We need a small programmable robot on four mecanum wheels for primary schools and coding clubs, because children grasp code faster when it drives something across the floor. Think 2,000 a year, some sold built and some as kits that a teacher puts together with hand tools. It goes ahead, sideways and round on the spot, at 0.3 m/s or better, on flat classroom floors and tables. It has to show simple faces and arrows, notice things on all four sides and follow a 15 mm coloured line. A removable accessory board on top should run stored programs with no computer around, and give us six places for plug-in modules.

It lives in a storage tray, so no more than 220 x 155 x 100 mm with the board on, and under 800 g so one small hand can lift it. Keep 12 mm clear under the belly. Our arm and camera weigh up to 0.3 kg; they bolt to four M3 threads on a 50 mm square on the deck, and plug in by USB-C or four-pin plugs at 2.0 mm pitch. Charging is by USB-C. I want three hours from a charge at 3.5 W average. Children will lean on it, say 100 N anywhere on the deck, and it will fall off 0.7 m tables without the battery coming loose. Schools must be able to change the battery, one put in backwards must do no harm, and the off switch must stop the wheels.

We have the usual shops to draw on: sheet metal, turning and milling, 3D printing, moulding in plastic and rubber, die casting, wire and spring work, and a board assembler. Standard motors, sensors and screws can be bought in.

**Design reasoning**

## What a classroom does to it

I budget 702 g, so with the 0.3 kg arm it weighs 1.0 kg, or 2.5 N a wheel. The lean is the hard case:

- Hand in the middle: (100 + 6.9) / 4 = 26.7 N a wheel.
- Hand at the deck's edge above one wheel, 36 mm off the centre line: with a 112 mm track that wheel takes 100 x (0.5 + 36/112) + 1.7 = 84 N.
- A hand further out over the nose or tail tips the robot.

## Wheels, drives and where the cell goes

| Choice | Taken | Alternative | Why it loses |
|---|---|---|---|
| Wheel | 60 mm | 48 mm | At 110 rpm it gives 0.28 m/s, under the target |
| | | 80 mm | The arch and everything above rise 20 mm, to 107 mm |
| Drive | A bus servo at each wheel | 12 mm gearmotors | They fit, but need separate drivers and encoder wiring |
| Wheel support | The servo's two bearings | A ring bearing round the 18 mm coupler | It is a third bearing on one shaft, so body and servo must line up closely; I left it out for simplicity, and leaning pays for it |
| Cell | Under the deck | Low, between the servos' backs | The gap is 19 mm, the holder 20.7 mm wide |

The wheelbase is 98 mm. Two shells meet 26 mm above the floor. The lower holds the drives and a floor board; the upper holds the main board, display and cell. The belly is at 16 mm and the deck at 74 mm.

## Rollers that hand over without a bump

Each wheel has nine rollers at 45 degrees, on a 24 mm radius. The barrel is 12 mm thick in the middle and 8.6 mm at its ends, 27 mm long, and follows the 30 mm rolling circle. Contact passes to the next roller almost at the tyre's end, so there is no length to spare.

A one-piece hub would need slanted cores for nine pins. I split it at the middle. The outer half's pockets are 1.94 mm wide and pinch the 2 mm pins, so the rollers stay put during assembly. The inner half has 2.15 mm pockets and traps them. Three spigots enter 5.5 mm before the halves close, ahead of the pins, and three tapping screws hold the halves together. Front left and rear right wheels share one hand, the other diagonal has the mirror image.

## Torque, and the overhung wheel

Grip sets the most that a wheel can use: 2.5 N x 0.8 x 0.03 m = 0.06 N m. The servo gives 0.11 rated and 0.44 stalled. Speed is 110/60 x π x 0.06 = 0.35 m/s. Load slows a servo, but at 0.3 m/s each still has 0.44 x (1 - 0.3/0.346) = 0.058 N m, so the four have 7.7 N to drive with, far more than rolling on a flat floor takes.

The wheel hangs outside the servo. Its bearings stand 24 and about 33 mm from the robot's middle, and the wheel's middle is at 56 mm. The contact also wanders about 8.5 mm either way along the axle as a roller passes. With the contact at its outermost:

- Middle lean: the outer bearing takes 26.7 x 40.5/9 = 120 N. The 4 mm shaft with its 2 mm hole (section modulus 5.9 mm³) sees 26.7 x 31.5/5.9 = 143 MPa.
- Lean above one wheel: 378 N and about 450 MPa, too much for a brass output.

Two forks in the chassis hold each servo with 0.1 mm of play. A saddle, 0.15 mm lower inside than the servo, clamps it down with two M3 screws.

A moulded coupler carries the wheel on a tapered hexagon, 12 to 11 mm across flats. Inside it a brass horn has the servo's spline at the back and an M5 thread in front. The wheel screw squeezes the hub by 0.05 mm and then stops on the brass, which limits the load on the plastic.

## Seeing and showing

Four time-of-flight boards look out at the seam: nose, tail and both sides. Three colour sensors stand 10 mm apart, so the outer two are centred 2.5 mm outside the edges of a 15 mm line. Each sensor and each lamp has its own well, with a wall of 1.2 to 1.4 mm between the two, so lamp light should reach the sensor by way of the floor.

The display has 45 LEDs at 5 mm pitch in a light grid, and a ring of 20 more, under a frosted disc.

## One cell, four stalled motors

Left to themselves, four stalled servos take 4.8 A at 7 V, or 34 W. With converter losses and 4 W of logic that asks about 14.5 A of the cell. A 15 A type holds 3 Ah at 3.6 V, or 10.8 Wh; at 3.5 W that is 3.1 hours, which leaves nothing for ageing. So the cell is a 3.5 Ah type: 3.5 x 3.6 / 3.5 = 3.6 hours.

Such cells give only about 10 A, so the drives' converter is set to draw no more than 7 A. With the logic the cell then gives 8.5 A, behind a 10 A fuse, and 3.0 V reaches the converters. With all four wheels stalled the drives' supply sags to about 5.3 V, which leaves each servo 0.44 x 5.3 / 7 = 0.33 N m, still well over the 0.06 that grip can use. Servos give up a stall after 2 s.

A transistor blocks a reversed cell. The slide switch opens the gate circuit of the drives' supply, so it is also the stop.

## Pieces and how they are made

At 2,000 robots a year, with 72,000 rollers, moulds suit the plastic pieces. Draft is mostly 0.5 to 1 degree; in the saddle and the accessory support, faces where the mould's halves shut on each other lean 3.

| Piece | Material | Process | What it asks of the shape |
|---|---|---|---|
| Top shell | ABS | Injection moulded | 2.5 mm walls; sides lean 1.5 degrees, ends 5 |
| Chassis | ABS | Injection moulded | Four slides for the coupler holes |
| Diffuser | PC | Injection moulded | Frosted cavity, gate on a flat in the rim |
| Light grid, saddles, accessory support | ABS | Injection moulded | Open to one side |
| Couplers | ABS | Moulded round the horn | Cored base |
| Horns | Brass C360 | Turned, tapped, broached | Spline open at the back |
| Hubs | ABS | Injection moulded | Pin pockets open toward the other half |
| Roller cores | PA6 | Injection moulded | Bore opens toward both ends |
| Roller tyres | TPE | Moulded over the core | Parted at the middle |
| Roller pins | Stainless 304 | Drawn wire, cut, tumbled | Chamfered ends |
| Boards | FR4 | Etched, reflowed | Flat outlines |

Servos, cell, holder, sensors, connectors, switches, screws and threaded inserts are bought.

## Cables that stay inside

Servo leads, four narrow flat cables, one wide flat cable and a red and black power lead all stay in the body; none crosses a moving joint. The power lead carries up to 4 A through 10 A plugs. It and the wide cable have enough slack to stand the top shell beside the chassis, and four posts keep that slack off the seam.

## The accessory board

It stands 5 mm above the deck in a shallow tray. Its plug enters the deck's middle USB-C port and stops 0.4 mm short of the port's floor. The 3.8 mm screw holes let the board float until the plug has found its place. Six four-pin sockets, two buttons and a run switch stand on top.

## Putting it together, and opening it again

1. Set the inserts; glue in the diffuser.
2. Fit the floor board, distance boards, servos, saddles and couplers, then plug in the leads.
3. Fit the grid, main board and cell under the deck.
4. Join the last two cables, close the shells and drive four long M3 screws from below.
5. Build each wheel on its outer hub and fit it with one M5 screw.
6. Screw on the tray and accessory board.

To change the cell, undo the four long screws and lift the top. That suits a teacher better than a child.

## Check against the brief

| Target | Verdict |
|---|---|
| 220 x 155 x 100 mm | Met: 199.5 x 140 x 86.6 mm, over the accessory sockets |
| Under 800 g | Met: 702 g |
| 0.3 m/s | Met: 0.35 m/s ahead; sideways and turning on the spot to be tested |
| 12 mm under the belly | Met: 16 mm |
| 3 h at 3.5 W | To be tested: 3.6 h on paper, with a new cell emptied fully; missed once it loses 17%. The buyer has yet to say whether an aged cell must still give 3 h; if so, room must be found for a second one |
| 0.3 kg, M3 on 50 mm square, plugs | Met with the accessory board off, since it uses the same threads and middle port: torque 0.06 of 0.11 N m. The port gives 0.5 A at 5 V; whether that runs the arm is open until we know its current |
| Six module sockets, stored programs | Sockets met; stored programs to be tested |
| Display, sensing on four sides | Met in layout; range to be tested |
| 15 mm line | To be tested |
| 100 N lean | Middle: to be tested, with the servo's bearings, its M2 output screw and the saddle's screws. On the display's rear half: to be tested, the disc bends onto the light grid and loads the main board, which reaches 70 mm past its front screws; posts under its nose have to be worked out. Above one wheel: missed, the output shaft may bend. On the display's front half, or over the nose or tail: missed, the robot tips |
| 0.7 m fall | To be tested; posts stand 0.5 mm under the cell |
| Kit with hand tools, cell change | Met, with four screws to undo, if kits come with boards soldered, inserts set and the disc glued in |
| Reversed cell, off switch, USB-C charging | To be tested |

Besides the posts under the main board's nose, the lean asks for two changes:

- The wheels have no outer bearing. Each coupler must run in bearings of its own in the chassis, far enough apart to keep the wheel from tilting, and take only torque from the servo through a drive with some give; their size and room have to be worked out, and the robot may grow wider.
- The wheels must move toward the ends, to a wheelbase of 160 mm at most (220 - 60), and the deck's ends draw in until a hand there no longer tips the robot. That costs new shells and a new layout inside.

Neither these changes nor the posts are in the model that follows, and all three hold up its release, as do the long bosses' roots below.

These points stay open too:
- There is no suspension, so on an uneven floor one wheel goes light and sideways runs drift. The brief names only flat floors; if it drifts there as well, one axle must be made to pivot.
- Some rib and boss roots are sharp, and a fall will find them first. The bosses that carry the cell's board therefore run into the deck with a 1.2 mm radius, and the chassis's four posts that join the shells have 0.8 mm at their roots. The top shell's four long bosses are still sharp where they meet the deck's sloping edge, the display's collar and their own webs; a radius that suits all these faces has to be worked out before the moulds are cut.
- The converter and limiter ratings rest on sums until a trial board is loaded, which must be done before the rest are ordered.

design.py (build123d, millimetres) builds the pieces and their assembly, and ends with product, the parts list, where each made piece names the folder of its shop programs. Its other words: bodies: what moves as one, the first standing still; joins: how the copies of a body hold; joints: a tree, each at 0 in the pose drawn; holds_by: the pair that keeps a setting, or hand, or load; stops: copies that meet at the end of a range; rolls: how it runs on the floor; cables: drawn only; order: each copy with the way it comes from, and how far; show: about six seconds of the product at work; along: threaded on before the wire is fixed; carries: the load of its use; yearly: how many are made in a year; spec: the ratings, loads, sizes and flows of such a product; drives: what moves each axis; tools: tool points with their payload. Part 1 of 2:

FILE: design.py
"""Teaching robot on four mecanum wheels, with its accessory board. The display end (+x) is the front."""
import functools
import math

from build123d import *


# ---- Running gear
WHEELBASE, TRACK = 98, 112
WHEEL_R, WHEEL_W = 30, 28
AXLE_Z = WHEEL_R
ROLLERS, ROLLER_ANGLE = 9, 45
ROLLER_R, ROLLER_END_R, TYRE_L = 6, 4.3, 27                 # this barrel rolls on the wheel's circle
ROLLER_PITCH_R = WHEEL_R - ROLLER_R
CORE_L, CORE_D, CORE_END_D = 27.4, 6.6, 5.4
CORE_BORE, CORE_LAND = 2.2, 5.6
PIN_D, PIN_L, PIN_PLAY = 2, 32, 0.15                        # cold-drawn wire
PIN_GRIP, PIN_FLARE = 0.06, 0.5                             # the outer hub's pockets pinch the pins; all pockets are flared
LUG_GAP = 28                                                # between a roller's two lugs
HUB_R, HUB_FACE_R, HUB_WALL, DRUM_R = 28.4, 25.8, 2, 17.2
HUB_FACE = WHEEL_W / 2
FLANGE_Z = HUB_FACE - HUB_WALL
DISH_R, DISH_Z, CUP_R, CUP_Z = 18, 8, 6.5, 2                # the outer hub's cone and its screw pocket
RECESS_R, RECESS_Z = 15.2, 12.5                             # the inner hub's sunk face
HEX_BOSS_R = 8                                              # round the inner hub's socket
HUB_SCREWS, HUB_SCREW_R = 3, 11.6
HUB_BOSS_D, HUB_SPIGOT = 4.8, 5.5                           # the spigots guide the hubs together before the pins enter
HUB_SCREW_Z = HUB_SPIGOT + HUB_WALL
HUB_ROOT_R = HUB_WALL / 2                                   # where the drum and the socket meet the flange and the web
GUSSET_ANGLE, GUSSET_T = 32.5, 1                            # from a roller to the web behind its lug
# name, front or rear, left or right, hand, angle of the first roller from the top
WHEELS = [("front left", 1, 1, 1, 20), ("front right", 1, -1, -1, 11), ("rear right", -1, -1, 1, 1), ("rear left", -1, 1, -1, -13)]

# ---- Servo (miniature 7 V bus servo, 25-tooth 4.95 spline), saddle and coupler; y runs outward from the middle
SERVO_L, SERVO_T, SERVO_OFFSET = 23.2, 12, 5.6              # the output stands off the case's middle
SERVO_BACK, SERVO_FRONT, SERVO_NOSE, SPLINE_END = 9.5, 32, 34.8, 38.5
SHAFT_BACK = 24                                             # the output's two ball bearings stand here and in the nose, 9 apart
EAR_L, EAR_Y, EAR_T = 32, 26, 1.6
SPLINE_TEETH, SPLINE_D, SPLINE_ROOT_D = 25, 4.95, 4.45
SEAT_Z = AXLE_Z - SERVO_T / 2
SADDLE_BACK, SADDLE_FRONT, SADDLE_WALL, SADDLE_ROOF = 13, 29, 2.3, 3.2
FOOT_X, FOOT_Y, FOOT_W, FOOT_T = 17.6, 20.4, 8, 2.6
SADDLE_NIP = 0.15                                           # the tunnel is this much lower than the servo, so the screws clamp it on its seat
FOOT_Z = SEAT_Z + SADDLE_NIP
TUNNEL_H, TUNNEL_PLAY, EAR_PLAY, SADDLE_LEAD = SERVO_T - SADDLE_NIP, 0.3, 0.4, 0.5
CHEEK_YS = (SADDLE_BACK - 1.3, SADDLE_FRONT + 1.3)          # forks in the chassis that line the servo up
CHEEK_H, CHEEK_T, CHEEK_PLAY = 3, 1.4, 0.1
COUPLER_D, COUPLER_BACK, COUPLER_STEP = 18, 35.5, 43.3
COUPLER_END = TRACK / 2
HEX_ROOT, HEX_TIP, HEX_PLAY = 12, 11, 0.15                  # across flats
# The coupler is moulded round a brass horn, which carries the wheel from the servo's spline to the wheel screw.
HUB_NIP = 0.05                                              # the wheel screw squeezes the hub by this much, then stops on the horn
HORN_BACK, HORN_END, HORN_WEB = SERVO_NOSE + 0.3, COUPLER_END + CUP_Z - HUB_NIP, 2
HORN_HEAD_D, HORN_HEAD_END, HORN_D, HORN_NOSE_D = 9, 41, 7.5, 6.6
HORN_KNURL, HORN_BORE, HORN_THREAD, HORN_THREAD_L = (43, 53), 4.2, 5, 12
HORN_NOSE_L, HORN_SCREW_HOLE, SPLINE_PLAY = 3.5, 2.2, 0.02

# ---- Body: an egg in plan, drawn at the shoulder
NOSE_X, NOSE_R, TAIL_X, TAIL_R, SIDE_R = 53.5, 43, -58.5, 37.5, 500
BELLY_Z, SEAM_Z, SHOULDER_Z, DECK_Z = 16, 26, 65, 74
BEVEL, FLARE, STRETCH, BLEND_R, BELLY_R = 7.5, 1, 2.5, 1.5, 3   # the rim stands FLARE wider and STRETCH longer
WALL, FLOOR_T, TUB_WALL = 2.5, 2.8, 2.9
FLOOR_Z, CEILING_Z = BELLY_Z + FLOOR_T, DECK_Z - WALL
LIP_H, LIP_IN, LIP_PLAY = 2.2, 1.5, 0.15
LIP_LEAD, REBATE_RAMP, FENDER_LEAD = 0.6, 3, 1.5            # lead-ins that centre the top shell as it comes down
SHELL_GATE_X, SHELL_GATE_W, GATE_RELIEF = 10, 6, 0.6        # the top shell's gate, under its left rim, and the chassis's pocket for its stub
ARCH_R, ARCH_LEAN, FENDER_T = 31.5, 3, 2.5
LOBE_Y, LOBE_IN, LOBE_HOLE, LOBE_HOLE_Y = 38.5, 3, 20, 31.2
PILLARS = [(x, s * y) for x, y in ((84.5, 17.5), (-85, 14)) for s in (1, -1)]
PILLAR_Z, PILLAR_SEAT_Z, PILLAR_D = 36, 19, 7.8
PILLAR_PLAY, PILLAR_PILOT = 0.25, 4                         # three fins on each post take the shell's boss between them
CRADLES = [(i * 26, j * 5) for i in (1, -1) for j in (1, -1)]                   # posts that back up the cell
CRADLE_PLAY = 0.5
FENCES, FENCE_Z = [(i * 5.6, j * 34.3) for i in (1, -1) for j in (1, -1)], 50   # keep the slack of both cables off the seam
DRAFT, SHUT_OFF = 1, 3                                      # a face beside which a mould's halves shut on each other leans more
INSIDE_R = 1.2                                              # the top shell's inside corners, and the roots of the main board's bosses
POST_ROOT_R = 0.8                                           # the roots of the chassis's posts that join the shells
BOSS_D, SMALL_BOSS_D = 8, 7                                 # round M3 and M2.5 inserts

# ---- Deck
DISC_R, DISC_T = 31.5, 1.5
GATE_FLAT = 0.4                                             # on the diffuser's rim, toward the tail: room for the gate's stub
CHANNEL_R, COLLAR_R, COLLAR_T = 30, 22.7, 1.3
RING_LEDS, RING_R = 20, 27                                  # the lamps of the ring round the matrix
GRID_R, GRID_RIB, LED_PITCH, PEG_D = 21.4, 1, 5, 1.8
LEDS = [(i * LED_PITCH, j * LED_PITCH) for i in range(-3, 4) for j in range(-3, 4) if abs(i) + abs(j) < 6]
PEG_Y = GRID_R - 1.3
PORT_X, INSERT_PITCH, DECK_SOCKET_Y = -2, 50, 27
INSERTS = [(PORT_X + i * INSERT_PITCH / 2, j * INSERT_PITCH / 2) for i in (1, -1) for j in (1, -1)]
CHARGE_X, SWITCH_X = -62, -50
SCOOP_R, SCOOP_Y, SCOOP_DEPTH, SCOOP_LEAN = 13.5, 31, 3, 1.8
USB_W, USB_T, USB_H, USB_DEPTH = 8.34, 2.56, 8.8, 6.2       # USB Type-C receptacle mouth
USB_SHELL, USB_SHORT = 0.3, 0.4                             # the accessory's plug stops short of its port's floor
SOCKET_L, SOCKET_W, SOCKET_H = 10, 5, 6                     # four pins at 2.0 pitch
SLIDE_TRAVEL, BUTTON_TRAVEL = 2, 0.25

# ---- Boards
PCB_T, SENSOR_T = 1.6, 1
MAIN_TOP = 65
MAIN_Z = MAIN_TOP - PCB_T
MAIN_R, MAIN_TAIL = 30.5, -80
MAIN_SCREWS = [(x, s * y) for x, y in ((14, 17), (-48, 20)) for s in (1, -1)]
CELL_D, CELL_L = 18.4, 65
HOLDER_X, HOLDER_L, HOLDER_W, HOLDER_H, CELL_DROP = 2, 77, 20.7, 15, 10.4       # holder for one 18650 cell
MAIN_RADIO, MAIN_POWER, MAIN_FLEX = (-67, 15), (5, 16.5), (0, -17)
HUB_L, HUB_W, HUB_CORNER, HUB_Z = 40, 62, 9, 22.5           # the floor board
HUB_TOP = HUB_Z + PCB_T
HUB_HOLES = [(i * 13, j * 25) for i in (1, -1) for j in (1, -1)]
HUB_SERVO, HUB_POWER, HUB_FLEX = (12.5, 17.4), (-12.5, 9.5), (0, -15)
HUB_SENSOR_FLEX = [(14.5, 0, 90), (0, 25.5, 180), (-14.5, 0, 270), (0, -25.5, 0)]
EYES, LAMP_X = [(1.5, y) for y in (-10, 0, 10)], 5          # the colour sensors, and how far ahead of each its lamp stands
EYE_WELLS, EYE_W, EYE_WALL = [(-1.2, 5.6), (LAMP_X, 4)], 4.4, 1.4               # a well for each: middle and length
SENSOR_L, SENSOR_H = 20, 9
SENSORS = [(93.8, 0, 0), (0, 40, 90), (-93.8, 0, 180), (0, -40, 270)]           # face and heading
WINDOW_W, WINDOW_H, SENSOR_FLEX_UP = 10, 6, -1
ACC_Z, ACC_LOBE_R, ACC_HOLLOW_R = 79, 7.3, 28               # the accessory board
ACC_TOP = ACC_Z + PCB_T
ACC_HOLE_D = 3.8                                            # it floats on its screws until its plug has found the port
SUPPORT_RIM, SUPPORT_PLAY, SUPPORT_FLOOR = 1.1, 0.2, 1.3
NOTCH_Y = DECK_SOCKET_Y - SOCKET_W / 2 - 0.2 - SUPPORT_RIM - SUPPORT_PLAY       # the support stays 0.2 inside the deck sockets
NOTCH_FLOOR, NOTCH_MOUTH = 17.5, 23
ACC_PORT, ACC_PORT_L = (-16.9, 29.55), 7.3                  # its own USB-C port, beneath it, looks out through a gap in the support's rim
ACC_LAMPS = [(-26, 19.5), (-23.2, 19.5)]
ACC_RADIO, ACC_SWITCH = (0, -8.4), (-17.2, -23)
ACC_BUTTONS = [(16, 27.4), (16, -27.4)]
ACC_SOCKETS = [(-17.3, 10), (-17.3, -10), (16.2, 15.1), (16.2, 9.5), (16.2, -9.5), (16.2, -15.1)]

UP = (Align.CENTER, Align.CENTER, Align.MIN)
DOWN = (Align.CENTER, Align.CENTER, Align.MAX)
SLOPE, SHUT_SLOPE = math.tan(math.radians(DRAFT)), math.tan(math.radians(SHUT_OFF))


# ---- Shapes that several pieces share
def level(z):
    return Plane.XY.offset(z)


def post(d, tip, root, draft=DRAFT):
    """A round boss or core pin, d across at its tip and growing toward its root."""
    wide = d + 2 * abs(root - tip) * math.tan(math.radians(draft))
    return turned([(0, tip), (d / 2, tip), (wide / 2, root), (0, root)])


def rib(length, width, tip, root, draft=DRAFT):
    """A wall, length by width at its tip and growing toward its root."""
    grow = 2 * abs(root - tip) * math.tan(math.radians(draft))
    with BuildPart() as p:
        with BuildSketch(level(tip)):
            Rectangle(length, width)
        with BuildSketch(level(root)):
            Rectangle(length + grow, width + grow)
        loft(ruled=True)
    return p.part


def turned(profile):
    """A profile of (radius, z) revolved about z; a third number rounds that corner."""
    with BuildPart() as p:
        with BuildSketch(Plane.XZ) as s:
            with BuildLine():
                Polyline(*[corner[:2] for corner in profile], close=True)
            make_face()
            for r, z, rounding in (corner for corner in profile if len(corner) == 3):
                fillet(s.vertices().sort_by_distance((r, z, 0))[0], rounding)
        revolve(axis=Axis.Z)
    return p.part


def bore(d, mouth, floor, lead=0.3):
    """A straight hole with a lead-in at its mouth."""
    way = math.copysign(lead, floor - mouth)
    return turned([(0, mouth), (d / 2 + lead, mouth), (d / 2, mouth + way), (d / 2, floor), (0, floor)])


def insert_hole(d, mouth, floor):
    """The standard hole for a heat-set insert of thread d: d + 1 across under its lead-in, and drafted."""
    way, r = math.copysign(0.3, floor - mouth), (d + 1) / 2
    return turned([(0, mouth), (r + 0.3, mouth), (r, mouth + way), (r - abs(floor - mouth) * 0.55 * SLOPE, floor), (0, floor)])


def flare(length, width, mouth, lead):
    """The lead-in of a pocket that is length by width and opens downward at z = mouth."""
    return rib(length, width, mouth + 2 * lead, mouth - lead, math.degrees(math.atan(0.5)))


def outward(x, y):
    """At a pillar, x looking at the nearest wall."""
    return Location((x, y, 0), (0, 0, math.degrees(math.atan2(y, x - (NOSE_X if x > 0 else TAIL_X)))))


def plan(z, grow, stretch):
    """The body's outline at height z: grow wider all round than the shoulder, and stretch longer at each end."""
    nose, tail = Vector(NOSE_X + stretch, 0), Vector(TAIL_X - stretch, 0)
    a, b = SIDE_R - NOSE_R, SIDE_R - TAIL_R
    x = (b * b - a * a + nose.X ** 2 - tail.X ** 2) / (2 * (nose.X - tail.X))
    centre = Vector(x, -math.sqrt(a * a - (x - nose.X) ** 2))
    p, q = (centre + (c - centre).normalized() * (SIDE_R + grow) for c in (nose, tail))
    with BuildSketch(level(z)) as s:
        with BuildLine():
            ThreePointArc((p.X, -p.Y), (nose.X + NOSE_R + grow, 0), p)
            RadiusArc(p, q, -SIDE_R - grow)
            ThreePointArc(q, (tail.X - TAIL_R - grow, 0), (q.X, -q.Y))
            RadiusArc((q.X, -q.Y), (p.X, -p.Y), -SIDE_R - grow)
        make_face()
    return s.sketch


@functools.cache
def body(*rows):
    """A solid through outlines (z, grow, stretch)."""
    with BuildPart() as p:
        loft([plan(*row) for row in rows], ruled=True)
    return p.part


def flank(z, inset):
    """The row at height z that lies inset behind the shell's side."""
    k = (SHOULDER_Z - z) / (SHOULDER_Z - SEAM_Z)
    return z, FLARE * k - inset, STRETCH * k


def skin(inset=0, low=SEAM_Z, *below):
    """The top shell's outside, or the surface inset behind it; below: further rows under its lowest."""
    steep = math.atan2(DECK_Z - SHOULDER_Z, BEVEL)
    return body(*below, flank(low, inset), flank(SHOULDER_Z - inset * math.tan(math.pi / 4 - steep / 2), inset),
                (DECK_Z - inset, -BEVEL - inset * math.tan(steep / 2), 0))


def tub(inset=0, high=SEAM_Z, low=None):
    """The chassis's outside, or the surface inset behind it."""
    rows = [(z, FLARE - inset - (SEAM_Z - z) * 3 * SLOPE, STRETCH) for z in (low or BELLY_Z + inset, high)]
    return body(*rows)


@functools.cache
def arches(radius):
    """Both wheel arches, right across the body."""
    dx, dz = radius * math.cos(math.radians(ARCH_LEAN)), radius * math.sin(math.radians(ARCH_LEAN))
    foot = dx + (AXLE_Z + dz + 10) * math.tan(math.radians(ARCH_LEAN))
    with BuildPart() as p:
        with BuildSketch(Plane.XZ):
            for x in (WHEELBASE / 2, -WHEELBASE / 2):
                with BuildLine():
                    ThreePointArc((x - dx, AXLE_Z + dz), (x, AXLE_Z + radius), (x + dx, AXLE_Z + dz))
                    Polyline((x + dx, AXLE_Z + dz), (x + foot, -10), (x - foot, -10), (x - dx, AXLE_Z + dz))
                make_face()
        extrude(amount=TRACK, both=True)
    return p.part


@functools.cache
def waist(inset=0):
    """What the chassis's four lobes enclose: flat beside the wheels, curved toward the ends."""
    low, high = BELLY_Z - 4, SHOULDER_Z
    lean = (high - low) * SLOPE
    with BuildPart() as p:
        add(body((low, -LOBE_IN - inset - lean, 0), (high, -LOBE_IN - inset, 0)))
        add(rib(240, 2 * (LOBE_Y - inset - lean), low - 1, high + 1), mode=Mode.INTERSECT)
    return p.part


def sensor_places():
    """At each distance board's face on the floor, x looking out."""
    return [Location((x, y, 0), (0, 0, heading)) for x, y, heading in SENSORS]


def servo_places():
    """Under each servo's middle on the robot's centre line, y looking out."""
    return [Location((i * (WHEELBASE / 2 - SERVO_OFFSET), 0, 0), (0, 0, 90 - 90 * j)) for _, i, j, _, _ in WHEELS]


# ---- Top shell
def scoop(grow, z, flat=None):
    """The half-moon round a deck socket, on the left side: grow larger, and flat at its straight side if that differs."""
    with BuildSketch(level(z)) as s:
        with Locations((PORT_X, SCOOP_Y)):
            Circle(SCOOP_R + grow)
            with Locations((0, grow if flat is None else flat)):
                Rectangle(40, 40, align=(Align.CENTER, Align.MAX), mode=Mode.INTERSECT)
        fillet(s.vertices(), 3.5 + grow)
    return s.sketch


def sensor_windows(way):
    """Half of each distance sensor's window, above (1) or below (-1) the seam."""
    with BuildPart() as p:
        with Locations(*[place * Pos(6, 0, 0) for place in sensor_places()]):
            add(rib(11, WINDOW_W, SEAM_Z + way * WINDOW_H / 2, SEAM_Z - way * WINDOW_H / 2, 5))
    return p.part


def make_top_shell():
    seat, collar, boss = DECK_Z - DISC_T, CHANNEL_R + 2.2, SMALL_BOSS_D / 2
    with BuildPart() as inner:                                          # all that hangs from the deck
        with Locations((NOSE_X, 0)):                                    # the display's collar, rounded into the deck
            add(turned([(0, MAIN_TOP + 0.2), (collar, MAIN_TOP + 0.2), (collar + 0.1, CEILING_Z, INSIDE_R), (collar + 1.5, CEILING_Z), (collar + 1.5, DECK_Z - 1), (0, DECK_Z - 1)]))
        with Locations(*INSERTS):
            add(post(BOSS_D, MAIN_TOP + 2, DECK_Z - 1))
        with Locations(*MAIN_SCREWS):
            add(turned([(0, MAIN_TOP), (boss, MAIN_TOP), (boss + 0.1, CEILING_Z, INSIDE_R), (boss + 1.6, CEILING_Z), (boss + 1.6, DECK_Z - 1), (0, DECK_Z - 1)]))
        with Locations(*PILLARS):
            add(post(PILLAR_D, PILLAR_Z, DECK_Z - 1, 0.5))
        with Locations(*[outward(*xy) * Pos(8, 0) for xy in PILLARS]):  # webs from the long bosses to the wall
            add(rib(10, 1, PILLAR_Z + 2, DECK_Z - 1, 0.5))
        with Locations(*[place * Pos(3.4, y) for place in sensor_places() for y in (7, -7)]):
            add(rib(10, 1, SEAM_Z + SENSOR_H / 2 + 0.2, DECK_Z - 1, 0.5))   # keep the distance boards down
        for turn in (0, 180):                                           # even the wall under the scoops
            loft([scoop(*row).rotate(Axis((PORT_X, 0, 0), (0, 0, 1)), turn) for row in ((-0.6, CEILING_Z - SCOOP_DEPTH + 0.5, 1.5), (1.6, CEILING_Z + 0.8, 1.9))], ruled=True)
        add(skin(WALL / 2), mode=Mode.INTERSECT)
    with BuildPart() as hollow:
        rebate = flank(SEAM_Z - 1, LIP_IN - LIP_PLAY), flank(SEAM_Z + LIP_H, LIP_IN - LIP_PLAY)    # for the chassis's lip; a ramp joins it to the wall
        add(skin(WALL, SEAM_Z + LIP_H + REBATE_RAMP, *rebate))
        fillet([e for e in hollow.edges() if e.bounding_box().min.Z > SHOULDER_Z - WALL and e.bounding_box().size.Z < 0.1], INSIDE_R)
    with BuildPart() as p:
        add(skin())
        fillet([e for e in p.edges() if e.bounding_box().min.Z > SHOULDER_Z - 0.1 and e.bounding_box().size.Z < 0.1], BLEND_R)
        add(hollow.part, mode=Mode.SUBTRACT)
        add(inner.part)
        add(arches(ARCH_R), mode=Mode.SUBTRACT)
        add(sensor_windows(1), mode=Mode.SUBTRACT)
        with Locations((NOSE_X, 0)):                                    # display: the diffuser's seat, and the opening down to the lamps
            add(turned([(0, DECK_Z + 1), (DISC_R + 1.5, DECK_Z + 1), (DISC_R + 0.17, DECK_Z - 0.4), (DISC_R + 0.15, seat), (CHANNEL_R + 0.1, seat),
                        (CHANNEL_R - 0.05, MAIN_TOP), (0, MAIN_TOP)]), mode=Mode.SUBTRACT)
        for turn in (0, 180):                                           # their floors lie level with the sockets' mouths, so a plug can be pinched
            loft([scoop(*row).rotate(Axis((PORT_X, 0, 0), (0, 0, 1)), turn) for row in ((-SCOOP_LEAN, DECK_Z - SCOOP_DEPTH, -0.3), (0.3, DECK_Z + 0.5, 0))],
                 ruled=True, mode=Mode.SUBTRACT)
        with BuildSketch(level(DECK_Z)):                                # ports, sockets and switch
            with Locations((PORT_X, 0), Location((CHARGE_X, 0, 0), (0, 0, 90))):
                SlotOverall(USB_W + 1.1, USB_T + 1.1)
            with Locations((PORT_X, DECK_SOCKET_Y), (PORT_X, -DECK_SOCKET_Y)):
                RectangleRounded(SOCKET_L + 0.8, SOCKET_W + 0.6, 0.3)
            with Locations((SWITCH_X, 0)):
                RectangleRounded(8.2, 4.4, 0.3)
        extrude(amount=-WALL - SCOOP_DEPTH, mode=Mode.SUBTRACT)
        with Locations(*INSERTS):
            add(insert_hole(3, DECK_Z, MAIN_TOP), mode=Mode.SUBTRACT)
        with Locations(*MAIN_SCREWS):
            add(insert_hole(2.5, MAIN_TOP, CEILING_Z + 0.6), mode=Mode.SUBTRACT)
        with Locations(*PILLARS):
            add(insert_hole(3, PILLAR_Z, PILLAR_Z + 7), mode=Mode.SUBTRACT)
            add(post(3.1, CEILING_Z - 1.2, PILLAR_Z + 1, 0.55), mode=Mode.SUBTRACT)
    return p.part


def make_diffuser():
    with BuildPart() as p:
        add(turned([(0, DISC_T), (DISC_R - 0.3, DISC_T), (DISC_R - 0.03, DISC_T - 0.3), (DISC_R, 0), (CHANNEL_R - 0.1, 0),
                    (CHANNEL_R - 0.15, -1.2), (CHANNEL_R - 0.4, -1.5), (CHANNEL_R - 1.2, -1.5), (CHANNEL_R - 1.3, 0), (0, 0)]))
        with Locations((-DISC_R - GATE_FLAT, 0)):
            add(rib(4 * GATE_FLAT, DISC_R, 0, DISC_T), mode=Mode.SUBTRACT)
    return p.part


def make_light_grid():
    height, corner = DECK_Z - DISC_T - 0.3 - MAIN_TOP, 2.5 * LED_PITCH
    with BuildPart() as p:
        with PolarLocations(0, 2, angular_range=180):
            for y in (0.5, 1.5, -0.5, -1.5):
                with Locations((0, y * LED_PITCH)):
                    add(rib(2 * GRID_R, GRID_RIB, height, 0, 0.5))
            with Locations((0, corner), (0, -corner)):
                add(rib(2 * corner + GRID_RIB, GRID_RIB, height, 0, 0.5))
        with PolarLocations(corner * math.sqrt(2) + 2, 4, start_angle=45):
            add(rib(4, GRID_RIB, height, 0, 0.5))
        Cylinder(GRID_R - 0.5, height, align=UP, mode=Mode.INTERSECT)
        add(turned([(GRID_R - 1.3, 0), (COLLAR_R + COLLAR_T + 0.2, 0), (COLLAR_R + COLLAR_T, height), (COLLAR_R + 0.2, height), (COLLAR_R + 0.05, 1.8),
                    (GRID_R + 0.15, 1.8), (GRID_R, height), (GRID_R - 1.1, height)]))    # the grid's rim, and the collar that screens the ring from it
        with Locations((0, PEG_Y), (0, -PEG_Y)):                        # pegs into the main board
            add(post(PEG_D + 0.6, height, 0, 0.5))
            add(turned([(0, 0), (PEG_D / 2, 0), (PEG_D / 2, -1.2), (PEG_D / 2 - 0.3, -1.5), (0, -1.5)]))
    return p.part


# ---- Chassis
def coupler_holes(reach):
    """The tapered holes in the lobes, out to y = reach on the left."""
    with BuildPart() as p:
        for x in (WHEELBASE / 2, -WHEELBASE / 2):
            with Locations(Plane((x, 0, AXLE_Z), z_dir=(0, 1, 0)).location):
                add(post(LOBE_HOLE, LOBE_HOLE_Y, reach))
    return p.part


def gate_pocket():
    """In the ledge that the top shell's rim stands on."""
    return Pos(SHELL_GATE_X, NOSE_R + 2) * rib(SHELL_GATE_W + 1, 4, SEAM_Z - GATE_RELIEF, SEAM_Z + 1, 5)


def servo_fork(root):
    """A rib across x that a servo lies on, with a cheek at each end of it."""
    gap, top = (SERVO_L + CHEEK_PLAY) / 2, SEAT_Z + CHEEK_H
    with BuildPart() as p:
        add(rib(2 * gap + 3.2, CHEEK_T, top, root, 0.5))
        with BuildSketch(Plane.XZ):
            Polygon((gap, SEAT_Z), (gap + 0.02, top - 1.2), (gap + 0.8, top), (-gap - 0.8, top), (-gap - 0.02, top - 1.2), (-gap, SEAT_Z), align=None)
        extrude(amount=CHEEK_T, both=True, mode=Mode.SUBTRACT)
    return p.part


def pillar_fin(root):
    """Stands out from a post along x, and rises past it with a lead-in."""
    inner, top = PILLAR_D / 2 + PILLAR_PLAY, PILLAR_Z + PILLAR_PILOT
    with BuildPart() as p:
        with BuildSketch(Plane.XZ):
            Polygon((2.5, root), (inner + 2.8, root), (inner + 2.4, top), (inner + 1.4, top), (inner + 0.03, PILLAR_Z + 1), (inner, PILLAR_Z - 0.5), (2.5, PILLAR_Z - 0.5), align=None)
        extrude(amount=2, both=True)
        add(rib(20, 1.2, top, root, 0.5), mode=Mode.INTERSECT)
    return p.part


def make_chassis():
    root, lip_z = FLOOR_Z - 1, SEAM_Z + LIP_H
    cell_z = MAIN_Z - CELL_DROP
    with BuildPart() as pan:
        add(tub(TUB_WALL, lip_z + 1, FLOOR_Z))
        fillet(pan.edges().group_by(Axis.Z)[0], 1)
    with BuildPart() as fenders:
        add(arches(ARCH_R + FENDER_T))
        add(body(flank(SEAM_Z, WALL + 0.2), flank(SHOULDER_Z, WALL + 0.2)), mode=Mode.INTERSECT)
        chamfer([e for e in fenders.edges() if abs(e.center().Y) > 20 and e.center().Z > SEAM_Z + 0.1 and e.bounding_box().size.Y < 20], FENDER_LEAD)
        add(body((root, -2.1, STRETCH), flank(SEAM_Z, WALL + 0.2)) & arches(ARCH_R + FENDER_T))
        add(waist(WALL), mode=Mode.SUBTRACT)
    with BuildPart() as cradles:                                        # the cell can drop no further than their hollowed tops
        with Locations(*CRADLES):
            add(rib(7, 1.6, cell_z - 6, root, 0.5))
        with Locations(*[(x, y + math.copysign(1.5, y)) for x, y in CRADLES]):
            add(rib(1.3, 3, cell_z - 9, root, 0.5))
        with Locations((HOLDER_X, 0, cell_z)):
            Cylinder(CELL_D / 2 + CRADLE_PLAY, HOLDER_L, rotation=(0, 90, 0), mode=Mode.SUBTRACT)
    with BuildPart() as wells:
        add(arches(ARCH_R))
        add(waist(), mode=Mode.SUBTRACT)
    with BuildPart() as slots:                                          # a pair of slotted posts for each distance board
        with Locations(*[place * Pos(1.6, y * (SENSOR_L / 2 + 0.2)) for place in sensor_places() for y in (1, -1)]):
            add(rib(8, 3, lip_z - 0.3, root))
        add(tub(TUB_WALL - 0.6, lip_z, root), mode=Mode.INTERSECT)
    with BuildPart() as p:
        add(tub())
        fillet(p.edges().group_by(Axis.Z)[0], BELLY_R)
        add(gate_pocket(), mode=Mode.SUBTRACT)
        add(body(flank(SEAM_Z - 1, LIP_IN), flank(lip_z - 2 * LIP_LEAD, LIP_IN), flank(lip_z, LIP_IN + LIP_LEAD)))
        add(pan.part, mode=Mode.SUBTRACT)
        add(fenders.part)
        add(wells.part, mode=Mode.SUBTRACT)
        add(slots.part)
        with Locations(*[place * Pos(-SENSOR_T / 2, 0) for place in sensor_places()]):
            add(rib(SENSOR_T + 0.2, SENSOR_L + 0.3, SEAM_Z - SENSOR_H / 2, lip_z), mode=Mode.SUBTRACT)
        add(sensor_windows(-1), mode=Mode.SUBTRACT)
        add(coupler_holes(LOBE_Y + 1), mode=Mode.SUBTRACT)
        add(coupler_holes(LOBE_Y + 1).mirror(Plane.XZ), mode=Mode.SUBTRACT)
        for place in servo_places():                                    # two forks and a rib under each servo, a stop behind it, two bosses
            with Locations(*[place * Pos(0, y) for y in CHEEK_YS]):
                add(servo_fork(root))
            with Locations(place * Pos(0, FOOT_Y)):
                add(rib(SERVO_L - 2, CHEEK_T, SEAT_Z, root))
            with Locations(place * Pos(0, SERVO_BACK - 0.9)):
                add(rib(8, 1.3, SEAT_Z + 2, root))
            with Locations(place * Pos(FOOT_X, FOOT_Y), place * Pos(-FOOT_X, FOOT_Y)):
                add(post(BOSS_D, SEAT_Z, root))
                add(insert_hole(3, SEAT_Z, FLOOR_Z - 0.4), mode=Mode.SUBTRACT)
        with Locations(*HUB_HOLES):
            add(post(SMALL_BOSS_D, HUB_Z, root))
            add(insert_hole(2.5, HUB_Z, HUB_Z - 5), mode=Mode.SUBTRACT)
        for x, length in EYE_WELLS:                                     # each colour sensor and each lamp has a well of its own, up to the board
            with Locations(*[Pos(*eye) * Pos(x, 0) for eye in EYES]):
                add(rib(length + 2 * EYE_WALL, EYE_W + 2 * EYE_WALL, HUB_Z, root))
        for x, length in EYE_WELLS:
            with Locations(*[Pos(*eye) * Pos(x, 0) for eye in EYES]):
                add(rib(length, EYE_W, HUB_Z, BELLY_Z - 1), mode=Mode.SUBTRACT)
        add(cradles.part)
        with Locations(*FENCES):
            add(rib(1.5, 4.2, FENCE_Z, root, 0.5))
        with Locations(*[outward(*xy) * Rot(0, 0, turn) for xy in PILLARS for turn in (70, 180, 290)]):
            add(pillar_fin(root))
        with Locations(*PILLARS):
            add(turned([(0, PILLAR_Z), (3.4, PILLAR_Z), (3.65, PILLAR_SEAT_Z + 2.2, POST_ROOT_R), (4.7, PILLAR_SEAT_Z + 2.2),
                        (4.75, FLOOR_Z, POST_ROOT_R), (6, FLOOR_Z), (6, root), (0, root)]))
            add(post(6.2, PILLAR_SEAT_Z, BELLY_Z - 1), mode=Mode.SUBTRACT)
            add(post(3.4, PILLAR_Z, BELLY_Z, 0.5), mode=Mode.SUBTRACT)
    return p.part


# ---- Drive: z is the axle, measured outward from the robot's middle
def spline(grow, z):
    with BuildSketch(level(z)) as s:
        Polygon(*[Vector(((SPLINE_D, SPLINE_ROOT_D)[k % 2] + grow) / 2, 0).rotate(Axis.Z, k * 180 / SPLINE_TEETH) for k in range(2 * SPLINE_TEETH)], align=None)
    return s.sketch


def hexagon(grow, root, tip):
    """The coupler's tapered drive, grow wider across its flats."""
    with BuildPart() as p:
        for across, z in ((HEX_ROOT, root), (HEX_TIP, tip)):
            with BuildSketch(level(z)) as s:
                RegularPolygon((across + grow) / 2, 6, major_radius=False, rotation=30)
                fillet(s.vertices(), 0.8 + grow / 2)
        loft(ruled=True)
    return p.part


def make_servo_case():
    with BuildPart() as p:
        with BuildSketch(level(SERVO_BACK)):
            with Locations((SERVO_OFFSET, 0)):
                RectangleRounded(SERVO_L, SERVO_T, 1)
        extrude(amount=SERVO_FRONT - SERVO_BACK)
        chamfer(p.edges().group_by(Axis.Z)[0], 0.4)
        with BuildSketch(level(EAR_Y - EAR_T / 2)):
            with Locations((SERVO_OFFSET, 0)):
                RectangleRounded(EAR_L, SERVO_T - 4, 1.5)
                with GridLocations(EAR_L - 3.6, 1, 2, 1):
                    Circle(1, mode=Mode.SUBTRACT)
        extrude(amount=EAR_T)
        with Locations((0, 0, SERVO_FRONT)):                            # housing of the outer bearing
            Cylinder(SERVO_T / 2 - 0.5, SERVO_NOSE - SERVO_FRONT, align=UP)
        add(bore(4.06, SERVO_NOSE, SHAFT_BACK, 0.1), mode=Mode.SUBTRACT)
    return p.part


def make_servo_output():
    with BuildPart() as p:
        with Locations((0, 0, SHAFT_BACK + 0.05)):
            Cylinder(2, SERVO_NOSE - SHAFT_BACK + 0.1, align=UP)
        extrude(spline(0, SERVO_NOSE + 0.05), amount=SPLINE_END - SERVO_NOSE - 0.05)
        add(bore(2, SPLINE_END, SPLINE_END - 5.5, 0.2), mode=Mode.SUBTRACT)
    return p.part


def saddle_arch():
    """Its two open ends lean in by the shut-off angle."""
    length, width, roof = SERVO_L + TUNNEL_PLAY + 2 * SADDLE_WALL, SADDLE_FRONT - SADDLE_BACK, TUNNEL_H + SADDLE_ROOF
    with BuildPart() as p:
        for z, size in ((0, (length + 2 * roof * SLOPE, width + 2 * roof * SLOPE)), (roof, (length, width + 2 * roof * (SLOPE - SHUT_SLOPE)))):
            with BuildSketch(level(z)):
                with Locations((0, (SADDLE_BACK + SADDLE_FRONT) / 2)):
                    Rectangle(*size)
        loft(ruled=True)
    return p.part


def saddle_room():
    """The tunnel for the servo and the pockets for its ears, each with a lead-in."""
    tunnel = SERVO_L + TUNNEL_PLAY, SADDLE_FRONT - SADDLE_BACK + 4
    ears = EAR_L + EAR_PLAY, EAR_T + EAR_PLAY / 2
    with BuildPart() as p:
        for y, size, height in (((SADDLE_BACK + SADDLE_FRONT) / 2, tunnel, TUNNEL_H), (EAR_Y, ears, TUNNEL_H - 1.5)):
            with Locations((0, y)):
                add(rib(*size, height, -SADDLE_LEAD))
                add(flare(*size, 0.3, SADDLE_LEAD))
    return p.part


def make_saddle():
    """Its feet are at z = 0; y as on the robot's left."""
    middle, roof = (SADDLE_BACK + SADDLE_FRONT) / 2, TUNNEL_H + SADDLE_ROOF
    with BuildPart() as p:
        add(saddle_arch())
        fillet(p.edges().group_by(Axis.Z)[-1].filter_by(Axis.Y), 2)
        with BuildSketch():
            with Locations((0, FOOT_Y)):
                SlotCenterToCenter(2 * FOOT_X, FOOT_W)
        extrude(amount=FOOT_T, taper=DRAFT)
        with Locations((0, SADDLE_BACK + 2.5), (0, middle), (0, SADDLE_FRONT - 2.5)):
            add(rib(SERVO_L, 1.6, roof + 1, roof - 0.5, 3))
        with Locations((0, EAR_Y)):                                     # buttresses close the ears' pockets
            add(rib(EAR_L + 2 * SADDLE_WALL, EAR_T + 3.1, TUNNEL_H + 0.8, 0))
        add(saddle_room(), mode=Mode.SUBTRACT)
        with Locations((FOOT_X, FOOT_Y), (-FOOT_X, FOOT_Y)):
            Cylinder(1.7, FOOT_T, align=UP, mode=Mode.SUBTRACT)
    return p.part


def horn_outside():
    return turned([(0, HORN_BACK), (HORN_HEAD_D / 2, HORN_BACK), (HORN_HEAD_D / 2, HORN_HEAD_END), (HORN_D / 2, HORN_HEAD_END), (HORN_D / 2, HORN_END - HORN_NOSE_L),
                   (HORN_NOSE_D / 2, HORN_END - HORN_NOSE_L), (HORN_NOSE_D / 2, HORN_END - 0.2), (HORN_NOSE_D / 2 - 0.2, HORN_END), (0, HORN_END)])


def make_coupler_insert():
    """The brass horn: a 25-tooth 4.95 servo spline at the back, an M5 thread in front. Its knurl and its two shoulders key it in the coupler."""
    with BuildPart() as p:
        add(horn_outside())
        extrude(spline(SPLINE_PLAY, HORN_BACK), amount=SPLINE_END - HORN_BACK, mode=Mode.SUBTRACT)
        add(bore(SPLINE_ROOT_D, HORN_BACK, HORN_BACK + 1, 0.35), mode=Mode.SUBTRACT)
        add(bore(HORN_THREAD, HORN_END, HORN_END - HORN_THREAD_L, 0.1), mode=Mode.SUBTRACT)
        with Locations((0, 0, SPLINE_END + HORN_WEB)):                  # the spline screw goes in through the thread
            Cylinder(HORN_BORE / 2, HORN_END, align=UP, mode=Mode.SUBTRACT)
        Cylinder(HORN_SCREW_HOLE / 2, HORN_END, align=UP, mode=Mode.SUBTRACT)
    return p.part


def make_coupler():
    with BuildPart() as p:
        add(post(COUPLER_D - 0.3, COUPLER_STEP, COUPLER_BACK))
        chamfer(p.edges().group_by(Axis.Z)[-1], 0.6)
        add(hexagon(0, COUPLER_STEP, COUPLER_END))
        chamfer(p.edges().group_by(Axis.Z)[-1], 0.4)
        add(turned([(5.9, COUPLER_BACK), (7.5, COUPLER_BACK), (7.35, COUPLER_STEP - 2.6), (6.05, COUPLER_STEP - 2.6)]), mode=Mode.SUBTRACT)  # cored
        add(horn_outside(), mode=Mode.SUBTRACT)
    return p.part


# ---- Wheel: z is the axle, from the wheel's middle; each hub is drawn with its face up
def roller_place(k, hand):
    """Roller k, with its own z along its pin."""
    return Rot(0, 0, k * 360 / ROLLERS) * Pos(ROLLER_PITCH_R, 0, 0) * Rot(-hand * ROLLER_ANGLE, 0, 0)


def hub_screw_places():
    return PolarLocations(HUB_SCREW_R, HUB_SCREWS).local_locations


@functools.cache
def lug_ring(play):
    """The flange and its nine lugs. Each pin's pocket is play wider than the pin, and flares toward the other hub, which traps it."""
    face = LUG_GAP / 2 * math.sqrt(2) - FLANGE_Z            # where a lug's slanted face meets the flange
    nose, tip = 8.4, (PIN_L + PIN_PLAY * 2) / 2
    half = (PIN_D + play) / 2
    with BuildPart() as lug:
        for z, inner, start, end in ((nose, 21.6, face + FLANGE_Z - nose, 13.6), (FLANGE_Z, 21.2, face, 16.6)):
            with BuildSketch(level(z)):
                with Locations((inner, start)):
                    Rectangle(10, end - start, align=Align.MIN)
        loft(ruled=True)
    with BuildPart() as notch:                              # clears the roller's end
        with BuildSketch(level(FLANGE_Z)) as s:
            Polygon((19.6, 4.2), (25.4, 4.2), (29.4, -5), (32, face), (19.6, face), align=None)
            fillet(s.vertices().group_by(Axis.X)[0].sort_by(Axis.Y)[0], 2)
        extrude(amount=HUB_WALL)
    with BuildPart() as pocket:
        with Locations(roller_place(0, 1)):
            Cylinder(half, tip, align=UP)
        with BuildSketch(Plane(roller_place(0, 1) * Pos(0, 0, tip))):
            Circle(half)
        extrude(amount=6, dir=(0, 0, -1))
        with BuildSketch(Plane.YZ.offset(ROLLER_PITCH_R)):
            end = tip / math.sqrt(2)
            Polygon((0, 0), (0, -6), (end, end - 6), (end, end), align=None)
        extrude(amount=half, both=True)
        with Locations((ROLLER_PITCH_R, end + half / math.sqrt(2) - 2.1)):
            add(flare(2 * half - 0.2, 4, nose + 0.2, PIN_FLARE))
    with BuildPart() as gusset:                             # ties the lug's tab to the drum
        with BuildSketch(Plane.XZ):
            Polygon((DRUM_R - 1, 4.5), (25.8, 9.4), (25.8, FLANGE_Z), (DRUM_R - 1, FLANGE_Z), align=None)
        extrude(amount=GUSSET_T, both=True)
        with Locations((HUB_R / 2, 0)):
            add(rib(HUB_R, GUSSET_T, 4, FLANGE_Z + 1), mode=Mode.INTERSECT)
    with BuildPart() as p:
        with PolarLocations(0, ROLLERS):
            add(lug.part)
        add(turned([(0, nose), (HUB_R - 0.1, nose), (HUB_R, FLANGE_Z), (0, FLANGE_Z)]), mode=Mode.INTERSECT)
        add(turned([(DRUM_R - 1, FLANGE_Z), (HUB_R, FLANGE_Z), (HUB_R, FLANGE_Z + 0.2), (HUB_FACE_R, HUB_FACE), (DRUM_R - 1, HUB_FACE)]))
        with PolarLocations(0, ROLLERS, GUSSET_ANGLE):
            add(gusset.part)
        with PolarLocations(0, ROLLERS):
            add(notch.part, mode=Mode.SUBTRACT)
            add(pocket.part, mode=Mode.SUBTRACT)
    return p.part


def drum(*middle):
    """The drum, rounded into the flange, and what it encloses. middle: the section's underside from the axis out to the drum."""
    root = DRUM_R + 1.5 * HUB_ROOT_R
    return turned([(0, 0), *middle, (DRUM_R - HUB_WALL + 0.2, 0), (DRUM_R - 0.2, 0), (DRUM_R, FLANGE_Z, HUB_ROOT_R), (root, FLANGE_Z), (root, HUB_FACE), (0, HUB_FACE)])


def make_outer_hub_a():
    with BuildPart() as p:
        add(lug_ring(-PIN_GRIP))
        add(drum((CUP_R + HUB_WALL - 0.1, 0), (CUP_R + HUB_WALL, DISH_Z - 1.5, HUB_ROOT_R), (DRUM_R - HUB_WALL, FLANGE_Z - 1.6, HUB_ROOT_R)))
        with Locations(*hub_screw_places()):                            # screw bosses, whose ends clock the inner hub
            add(post(HUB_BOSS_D, 0.4 - HUB_SPIGOT, FLANGE_Z))
            add(post(HUB_BOSS_D - 0.8, -HUB_SPIGOT, 0.4 - HUB_SPIGOT, 45))
            with Locations((0.3, 0)):
                add(rib(7.8, 2.4, 0, FLANGE_Z - 1))
            add(post(1.58, 7.5, -HUB_SPIGOT, 0.55), mode=Mode.SUBTRACT) # 0.8 of the screw's size halfway along its thread
            add(bore(1.68, -HUB_SPIGOT, 1 - HUB_SPIGOT, 0.4), mode=Mode.SUBTRACT)
        add(turned([(0, CUP_Z), (CUP_R - 0.15, CUP_Z, 0.4), (CUP_R, DISH_Z), (DISH_R, HUB_FACE), (0, HUB_FACE)]), mode=Mode.SUBTRACT)
        add(bore(HORN_NOSE_D + 0.2, 0, CUP_Z), mode=Mode.SUBTRACT)
    return p.part


def make_inner_hub_a():
    with BuildPart() as p:
        add(lug_ring(PIN_PLAY))
        add(drum((HEX_BOSS_R, 0), (HEX_BOSS_R + 0.2, RECESS_Z - HUB_WALL, HUB_ROOT_R), (DRUM_R - HUB_WALL, RECESS_Z - HUB_WALL, HUB_ROOT_R)))
        with Locations(*hub_screw_places()):
            add(post(7.8, 0, RECESS_Z))
            add(rib(9, 4.6, 0, RECESS_Z))
            add(post(4.6, HUB_SCREW_Z, HUB_FACE), mode=Mode.SUBTRACT)
            add(post(HUB_BOSS_D + 0.12, HUB_SPIGOT, 0), mode=Mode.SUBTRACT)
            add(bore(HUB_BOSS_D + 0.1, 0, 1, 0.5), mode=Mode.SUBTRACT)
            Cylinder(1.2, HUB_FACE, align=UP, mode=Mode.SUBTRACT)
        add(turned([(0, RECESS_Z), (RECESS_R - 0.5, RECESS_Z), (RECESS_R + 1, HUB_FACE), (0, HUB_FACE)]), mode=Mode.SUBTRACT)
        add(hexagon(HEX_PLAY, COUPLER_END - COUPLER_STEP, 0), mode=Mode.SUBTRACT)
        add(bore(HEX_ROOT - 2, RECESS_Z, RECESS_Z - 2, 1.5), mode=Mode.SUBTRACT)
    return p.part


def make_outer_hub_b():
    with BuildPart() as p:
        add(mirror(make_outer_hub_a(), Plane.XZ, mode=Mode.PRIVATE))
    return p.part


def make_inner_hub_b():
    with BuildPart() as p:
        add(mirror(make_inner_hub_a(), Plane.XZ, mode=Mode.PRIVATE))
    return p.part


def core_outside():
    return turned([(0, -CORE_L / 2), (CORE_END_D / 2, -CORE_L / 2), (CORE_D / 2, 0), (CORE_END_D / 2, CORE_L / 2), (0, CORE_L / 2)])


def make_roller_core():
    with BuildPart() as p:
        add(core_outside())
        for way in (1, -1):
            end = way * CORE_L / 2                                      # straight in the middle, drafted toward each end
            add(post(CORE_BORE, 0, way * CORE_LAND / 2, 0), mode=Mode.SUBTRACT)
            add(post(CORE_BORE, way * CORE_LAND / 2, end, 0.55), mode=Mode.SUBTRACT)
            add(post(CORE_BORE, end - way * 0.4, end, 45), mode=Mode.SUBTRACT)
    return p.part


def make_roller_tyre():
    with BuildPart() as p:
        with BuildSketch(Plane.XZ) as s:
            with BuildLine():
                ThreePointArc((ROLLER_END_R, -TYRE_L / 2), (ROLLER_R, 0), (ROLLER_END_R, TYRE_L / 2))
                Polyline((ROLLER_END_R, TYRE_L / 2), (0, TYRE_L / 2), (0, -TYRE_L / 2), (ROLLER_END_R, -TYRE_L / 2))
            make_face()
            fillet(s.vertices().group_by(Axis.X)[-1], 0.5)
        revolve(axis=Axis.Z)
        add(core_outside(), mode=Mode.SUBTRACT)
    return p.part


def make_roller_pin():
    with BuildPart() as p:
        Cylinder(PIN_D / 2, PIN_L)
        chamfer(p.edges().filter_by(GeomType.CIRCLE), 0.2)
    return p.part


# ---- Boards, bare, with their undersides at z = 0
def main_outline():
    with BuildSketch() as s:
        with BuildLine():
            ThreePointArc((NOSE_X, -MAIN_R), (NOSE_X + MAIN_R, 0), (NOSE_X, MAIN_R))
            Polyline((NOSE_X, MAIN_R), (MAIN_TAIL + 14, MAIN_R), (MAIN_TAIL, MAIN_R - 6), (MAIN_TAIL, 6 - MAIN_R), (MAIN_TAIL + 14, -MAIN_R), (NOSE_X, -MAIN_R))
        make_face()
    return s.sketch


def floor_outline():
    with BuildSketch() as s:
        RectangleRounded(HUB_L, HUB_W, HUB_CORNER)
    return s.sketch


def distance_outline():
    with BuildSketch() as s:
        RectangleRounded(SENSOR_L, SENSOR_H, 0.6)
    return s.sketch


def accessory_outline(grow=0, z=0):
    """Four lobes, two hollow sides that clear the display, and two notches that clear the deck sockets."""
    h, r = INSERT_PITCH / 2, ACC_LOBE_R + grow
    centre = Vector(h + math.sqrt((ACC_HOLLOW_R + ACC_LOBE_R) ** 2 - h * h), 0)
    touch = Vector(h, h) + (centre - Vector(h, h)).normalized() * r
    lean = math.atan2(NOTCH_MOUTH / 2 - NOTCH_FLOOR / 2, h + ACC_LOBE_R - NOTCH_Y)
    shift = grow * math.tan(math.pi / 4 - lean / 2)
    with BuildSketch(level(z)) as s:
        with BuildLine():
            ThreePointArc((touch.X, -touch.Y), (centre.X - ACC_HOLLOW_R + grow, 0), touch)
            ThreePointArc(touch, (h + r, h), (h, h + r))
            top = Polyline((h, h + r), (NOTCH_MOUTH / 2 - shift, h + r), (NOTCH_FLOOR / 2 - shift, NOTCH_Y + grow), (0, NOTCH_Y + grow))
            ThreePointArc((touch.X, -touch.Y), (h + r, -h), (h, -h - r))
            mirror(top, Plane.XZ)
            mirror(about=Plane.YZ)
        make_face()
        fillet([v for v in s.vertices() if abs(abs(v.X) - NOTCH_MOUTH / 2 + shift) < 0.01], 3.5 + grow)
        fillet([v for v in s.vertices() if abs(abs(v.X) - NOTCH_FLOOR / 2 + shift) < 0.01], 3.2 - grow)
    return s.sketch


def bare_board(outline, thickness, *holes):
    with BuildPart() as p:
        extrude(outline, amount=thickness, dir=(0, 0, 1))
        for d, places in holes:
            with Locations(*places):
                Hole(d / 2)
    return p.part


ACC_HOLES = [(x - PORT_X, y) for x, y in INSERTS]
PEG_HOLES = [(NOSE_X, PEG_Y), (NOSE_X, -PEG_Y)]
HOLDER_PEGS = [(3.45, 27.62, -8), (3.45, -27.62, 8), (2.39, -36.13, -8)]            # the holder's own pattern: hole, x, y
SWITCH_TABS = [(SWITCH_X + 4.1, 0), (SWITCH_X - 4.1, 0)]


def power_pins(x, y):
    return 1.7, [(x + s * POWER_PITCH / 2, y) for s in (1, -1)]


def make_main_board():
    return bare_board(main_outline(), PCB_T, (2.7, MAIN_SCREWS), (PEG_D + 0.2, PEG_HOLES), (1.5, SWITCH_TABS), power_pins(MAIN_POWER[0], MAIN_POWER[1] + POWER_ROW),
                      *[(d, [(HOLDER_X + x, y)]) for d, x, y in HOLDER_PEGS])


def make_floor_board():
    return bare_board(floor_outline(), PCB_T, (2.7, HUB_HOLES), power_pins(HUB_POWER[0], HUB_POWER[1] - POWER_ROW))


def make_distance_board():
    return bare_board(distance_outline(), SENSOR_T)


def make_accessory_board():
    return bare_board(accessory_outline(), PCB_T, (ACC_HOLE_D, ACC_HOLES))


def side_port_gap():
    """The gap in the support's rim; its sides lean by the shut-off angle."""
    return Pos(*ACC_PORT) * rib(USB_W + 1.1, ACC_PORT_L + 3, SUPPORT_FLOOR, ACC_TOP - DECK_Z + 1, SHUT_OFF)


def make_accessory_support():
    """Stands on the deck at z = 0."""
    seat, top = ACC_Z - DECK_Z, ACC_TOP - DECK_Z
    with BuildPart() as p:
        loft([accessory_outline(SUPPORT_PLAY + SUPPORT_RIM - top * SLOPE, 0), accessory_outline(SUPPORT_PLAY + SUPPORT_RIM, top)], ruled=True)
        loft([accessory_outline(SUPPORT_PLAY - 0.07, SUPPORT_FLOOR), accessory_outline(SUPPORT_PLAY, top)], ruled=True, mode=Mode.SUBTRACT)
        with Locations(*ACC_HOLES):
            add(post(6.6, seat, 0.5))
        fillet(p.edges().filter_by_position(Axis.Z, SUPPORT_FLOOR - 0.01, SUPPORT_FLOOR + 0.01).filter_by(lambda e: e.bounding_box().size.Z < 0.01), SUPPORT_FLOOR / 2)
        with Locations(*ACC_HOLES):
            add(post(ACC_HOLE_D, 0, seat), mode=Mode.SUBTRACT)
        with BuildSketch():                                             # for the plug
            SlotOverall(USB_W + 4, USB_T + 4)
        extrude(amount=top, mode=Mode.SUBTRACT)
        add(side_port_gap(), mode=Mode.SUBTRACT)
    return p.part


# ---- Bought parts on the boards: z = 0 is the board's face
def make_radio_module():
    with BuildPart() as p:
        Box(18, 25.5, 0.8, align=UP)
        with Locations((0, -3)):                                        # castellated pads
            with GridLocations(18, 1.27, 2, 14):
                Hole(0.3)
        with Locations((0, -12.75)):
            with GridLocations(1.27, 1, 12, 1):
                Hole(0.3)
    return p.part


def make_radio_shield():
    with BuildPart() as p:
        with Locations((0, -3, 0.8)):
            Box(15.8, 17.6, 2.3, align=UP)
        fillet(p.edges().group_by(Axis.Z)[-1], 0.3)
    return p.part

def usb_receptacle(length):
    """USB Type-C, with its mouth up."""
    with BuildPart() as p:
        with BuildSketch():
            SlotOverall(USB_W + 2 * USB_SHELL, USB_T + 2 * USB_SHELL)
        extrude(amount=length)
        with BuildSketch(level(length)):
            SlotOverall(USB_W, USB_T)
        extrude(amount=-USB_DEPTH, mode=Mode.SUBTRACT)
        Box(6.7, 0.7, length - USB_DEPTH + 4.5, align=UP)
    return p.part


def make_usb_port():
    return usb_receptacle(USB_H)


def make_side_port():
    return usb_receptacle(ACC_PORT_L)


def make_usb_plug():
    length = ACC_Z - (MAIN_TOP + USB_H - USB_DEPTH) - USB_SHORT
    with BuildPart() as p:                                              # USB Type-C, upright
        with BuildSketch():
            SlotOverall(8.25, 2.4)
        extrude(amount=length)
        chamfer(p.edges().group_by(Axis.Z)[-1], 0.2)
        with Locations((0, 0, length)):
            Box(6.85, 1.1, 4.8, align=DOWN, mode=Mode.SUBTRACT)
    return p.part


def make_four_pin_socket():
    with BuildPart() as p:
        Box(SOCKET_L, SOCKET_W, SOCKET_H, align=UP)
        with Locations((0, 0, SOCKET_H)):
            Box(SOCKET_L - 1.2, SOCKET_W - 1.4, SOCKET_H - 1.4, align=DOWN, mode=Mode.SUBTRACT)
            with Locations((0, -SOCKET_W / 2)):
                Box(5, 2, 3.5, align=DOWN, mode=Mode.SUBTRACT)
        with GridLocations(2, 1, 4, 1):
            Box(0.6, 0.6, SOCKET_H - 1, align=UP)
    return p.part


PLUG_TOP, SERVO_HEADER_L, SERVO_HEADER_W = 8.6, 9.9, 4.9                # Molex 5267, keyed
POWER_TOP, POWER_L, POWER_PITCH, POWER_BASE = 16.5, 7.86, 3.96, 3.2     # JST VH, with its latch toward +y
POWER_ROW = 0.55                                                        # its pins stand this far off its middle


def make_servo_socket():
    with BuildPart() as p:
        Box(SERVO_HEADER_L, SERVO_HEADER_W, 5.9, align=UP)
        with Locations((0, 0, 1.5)):
            Box(SERVO_HEADER_L - 1.8, SERVO_HEADER_W - 1.6, 5.9, align=UP, mode=Mode.SUBTRACT)
            with Locations((0, SERVO_HEADER_W / 2)):
                Box(1.7, 2, 5.9, align=UP, mode=Mode.SUBTRACT)
    return p.part


def make_servo_plug():
    with BuildPart() as p:
        with Locations((0, 0, 1.5)):
            Box(SERVO_HEADER_L - 1.9, SERVO_HEADER_W - 1.7, PLUG_TOP - 1.5, align=UP)
            chamfer(p.edges().group_by(Axis.Z)[0], 0.3)
            with Locations((0, SERVO_HEADER_W / 2 - 0.85, 0.5)):
                Box(1.5, 1.4, 5, align=UP)
    return p.part


def make_power_socket():
    with BuildPart() as p:
        with Locations((0, -0.85)):
            Box(POWER_L, 6.8, POWER_BASE, align=UP)
        with Locations((0, 3.4)):
            Box(5.4, 1.7, 9.4, align=UP)
        with Locations((POWER_PITCH / 2, POWER_ROW), (-POWER_PITCH / 2, POWER_ROW)):
            Box(1.14, 1.14, 10.9, align=UP)
    return p.part


def make_power_plug():
    with BuildPart() as p:
        with Locations((0, -0.9, POWER_BASE)):
            Box(POWER_L, 6.7, POWER_TOP - POWER_BASE, align=UP)
        chamfer(p.edges().group_by(Axis.Z)[0], 0.3)
        with Locations((0, 4.9, 6)):                                    # the latch, on its root
            Box(4.4, 1.1, POWER_TOP - 6.5, align=UP)
            with Locations((0, -1.3, 4)):
                Box(4.4, 2.6, 1.4, align=UP)
        with Locations((POWER_PITCH / 2, POWER_ROW), (-POWER_PITCH / 2, POWER_ROW)):
            Box(1.1, 1.1, 11.5, align=UP, mode=Mode.SUBTRACT)          # its contacts grip the pins
    return p.part


FLEX_MOUTH, FLEX_Z = 4.4, 1


def flex_socket(ways):
    """For a flat cable of 0.5 pitch, which enters from -y."""
    with BuildPart() as p:
        with Locations((0, -FLEX_MOUTH)):
            Box(0.5 * ways + 3.1, 5.6, 2 * FLEX_Z, align=(Align.CENTER, Align.MIN, Align.MIN))
            with Locations((0, 0, FLEX_Z)):
                Box(0.5 * ways + 0.6, 6, 0.4, mode=Mode.SUBTRACT)
    return p.part


def make_flex_socket_6():
    return flex_socket(6)


def make_flex_socket_12():
    return flex_socket(12)


def make_range_sensor():
    with BuildPart() as p:
        Box(4.4, 2.4, 1, align=UP)
        with Locations((1.5, 0, 1), (-1.5, 0, 1)):
            Hole(0.3, 0.2)
    return p.part


def switch_case(length, width, height, knob):
    with BuildPart() as p:
        Box(length, width, height, align=UP)
        with Locations((0, 0, height - 0.4)):
            Box(knob + 2 * SLIDE_TRAVEL + 0.8, knob + 0.7, 1.6, align=DOWN, mode=Mode.SUBTRACT)
            Box(knob + SLIDE_TRAVEL, knob + 0.1, 1, align=UP, mode=Mode.SUBTRACT)
    return p.part


def switch_slider(height, knob, proud):
    with BuildPart() as p:
        with Locations((0, 0, height - 0.45)):
            Box(knob + SLIDE_TRAVEL + 0.6, knob + 0.6, 1.55, align=DOWN)
            Box(knob, knob, proud + 0.45, align=UP)
        chamfer(p.edges().group_by(Axis.Z)[-1], 0.2)
    return p.part


def make_power_switch():
    return switch_case(8.6, 4.4, 4.7, 2)


def make_power_slider():
    return switch_slider(4.7, 2, 5)


def make_run_switch():
    return switch_case(9, 3.6, 3.5, 1.5)


def make_run_slider():
    return switch_slider(3.5, 1.5, 2)


def make_button_case():
    with BuildPart() as p:
        Box(6, 6, 3.5, align=UP)
        with GridLocations(4.4, 4.4, 2, 2):
            Cylinder(0.45, 3.8, align=UP)
        add(turned([(0, 2.2 - BUTTON_TRAVEL), (2.2, 2.2 - BUTTON_TRAVEL), (2.2, 3.1), (1.8, 3.1), (1.8, 4), (0, 4)]), mode=Mode.SUBTRACT)
    return p.part


def make_button():
    with BuildPart() as p:
        add(turned([(0, 2.2), (2.15, 2.2), (2.15, 3.1), (1.75, 3.1), (1.75, 4.7), (1.45, 5), (0, 5)]))
    return p.part
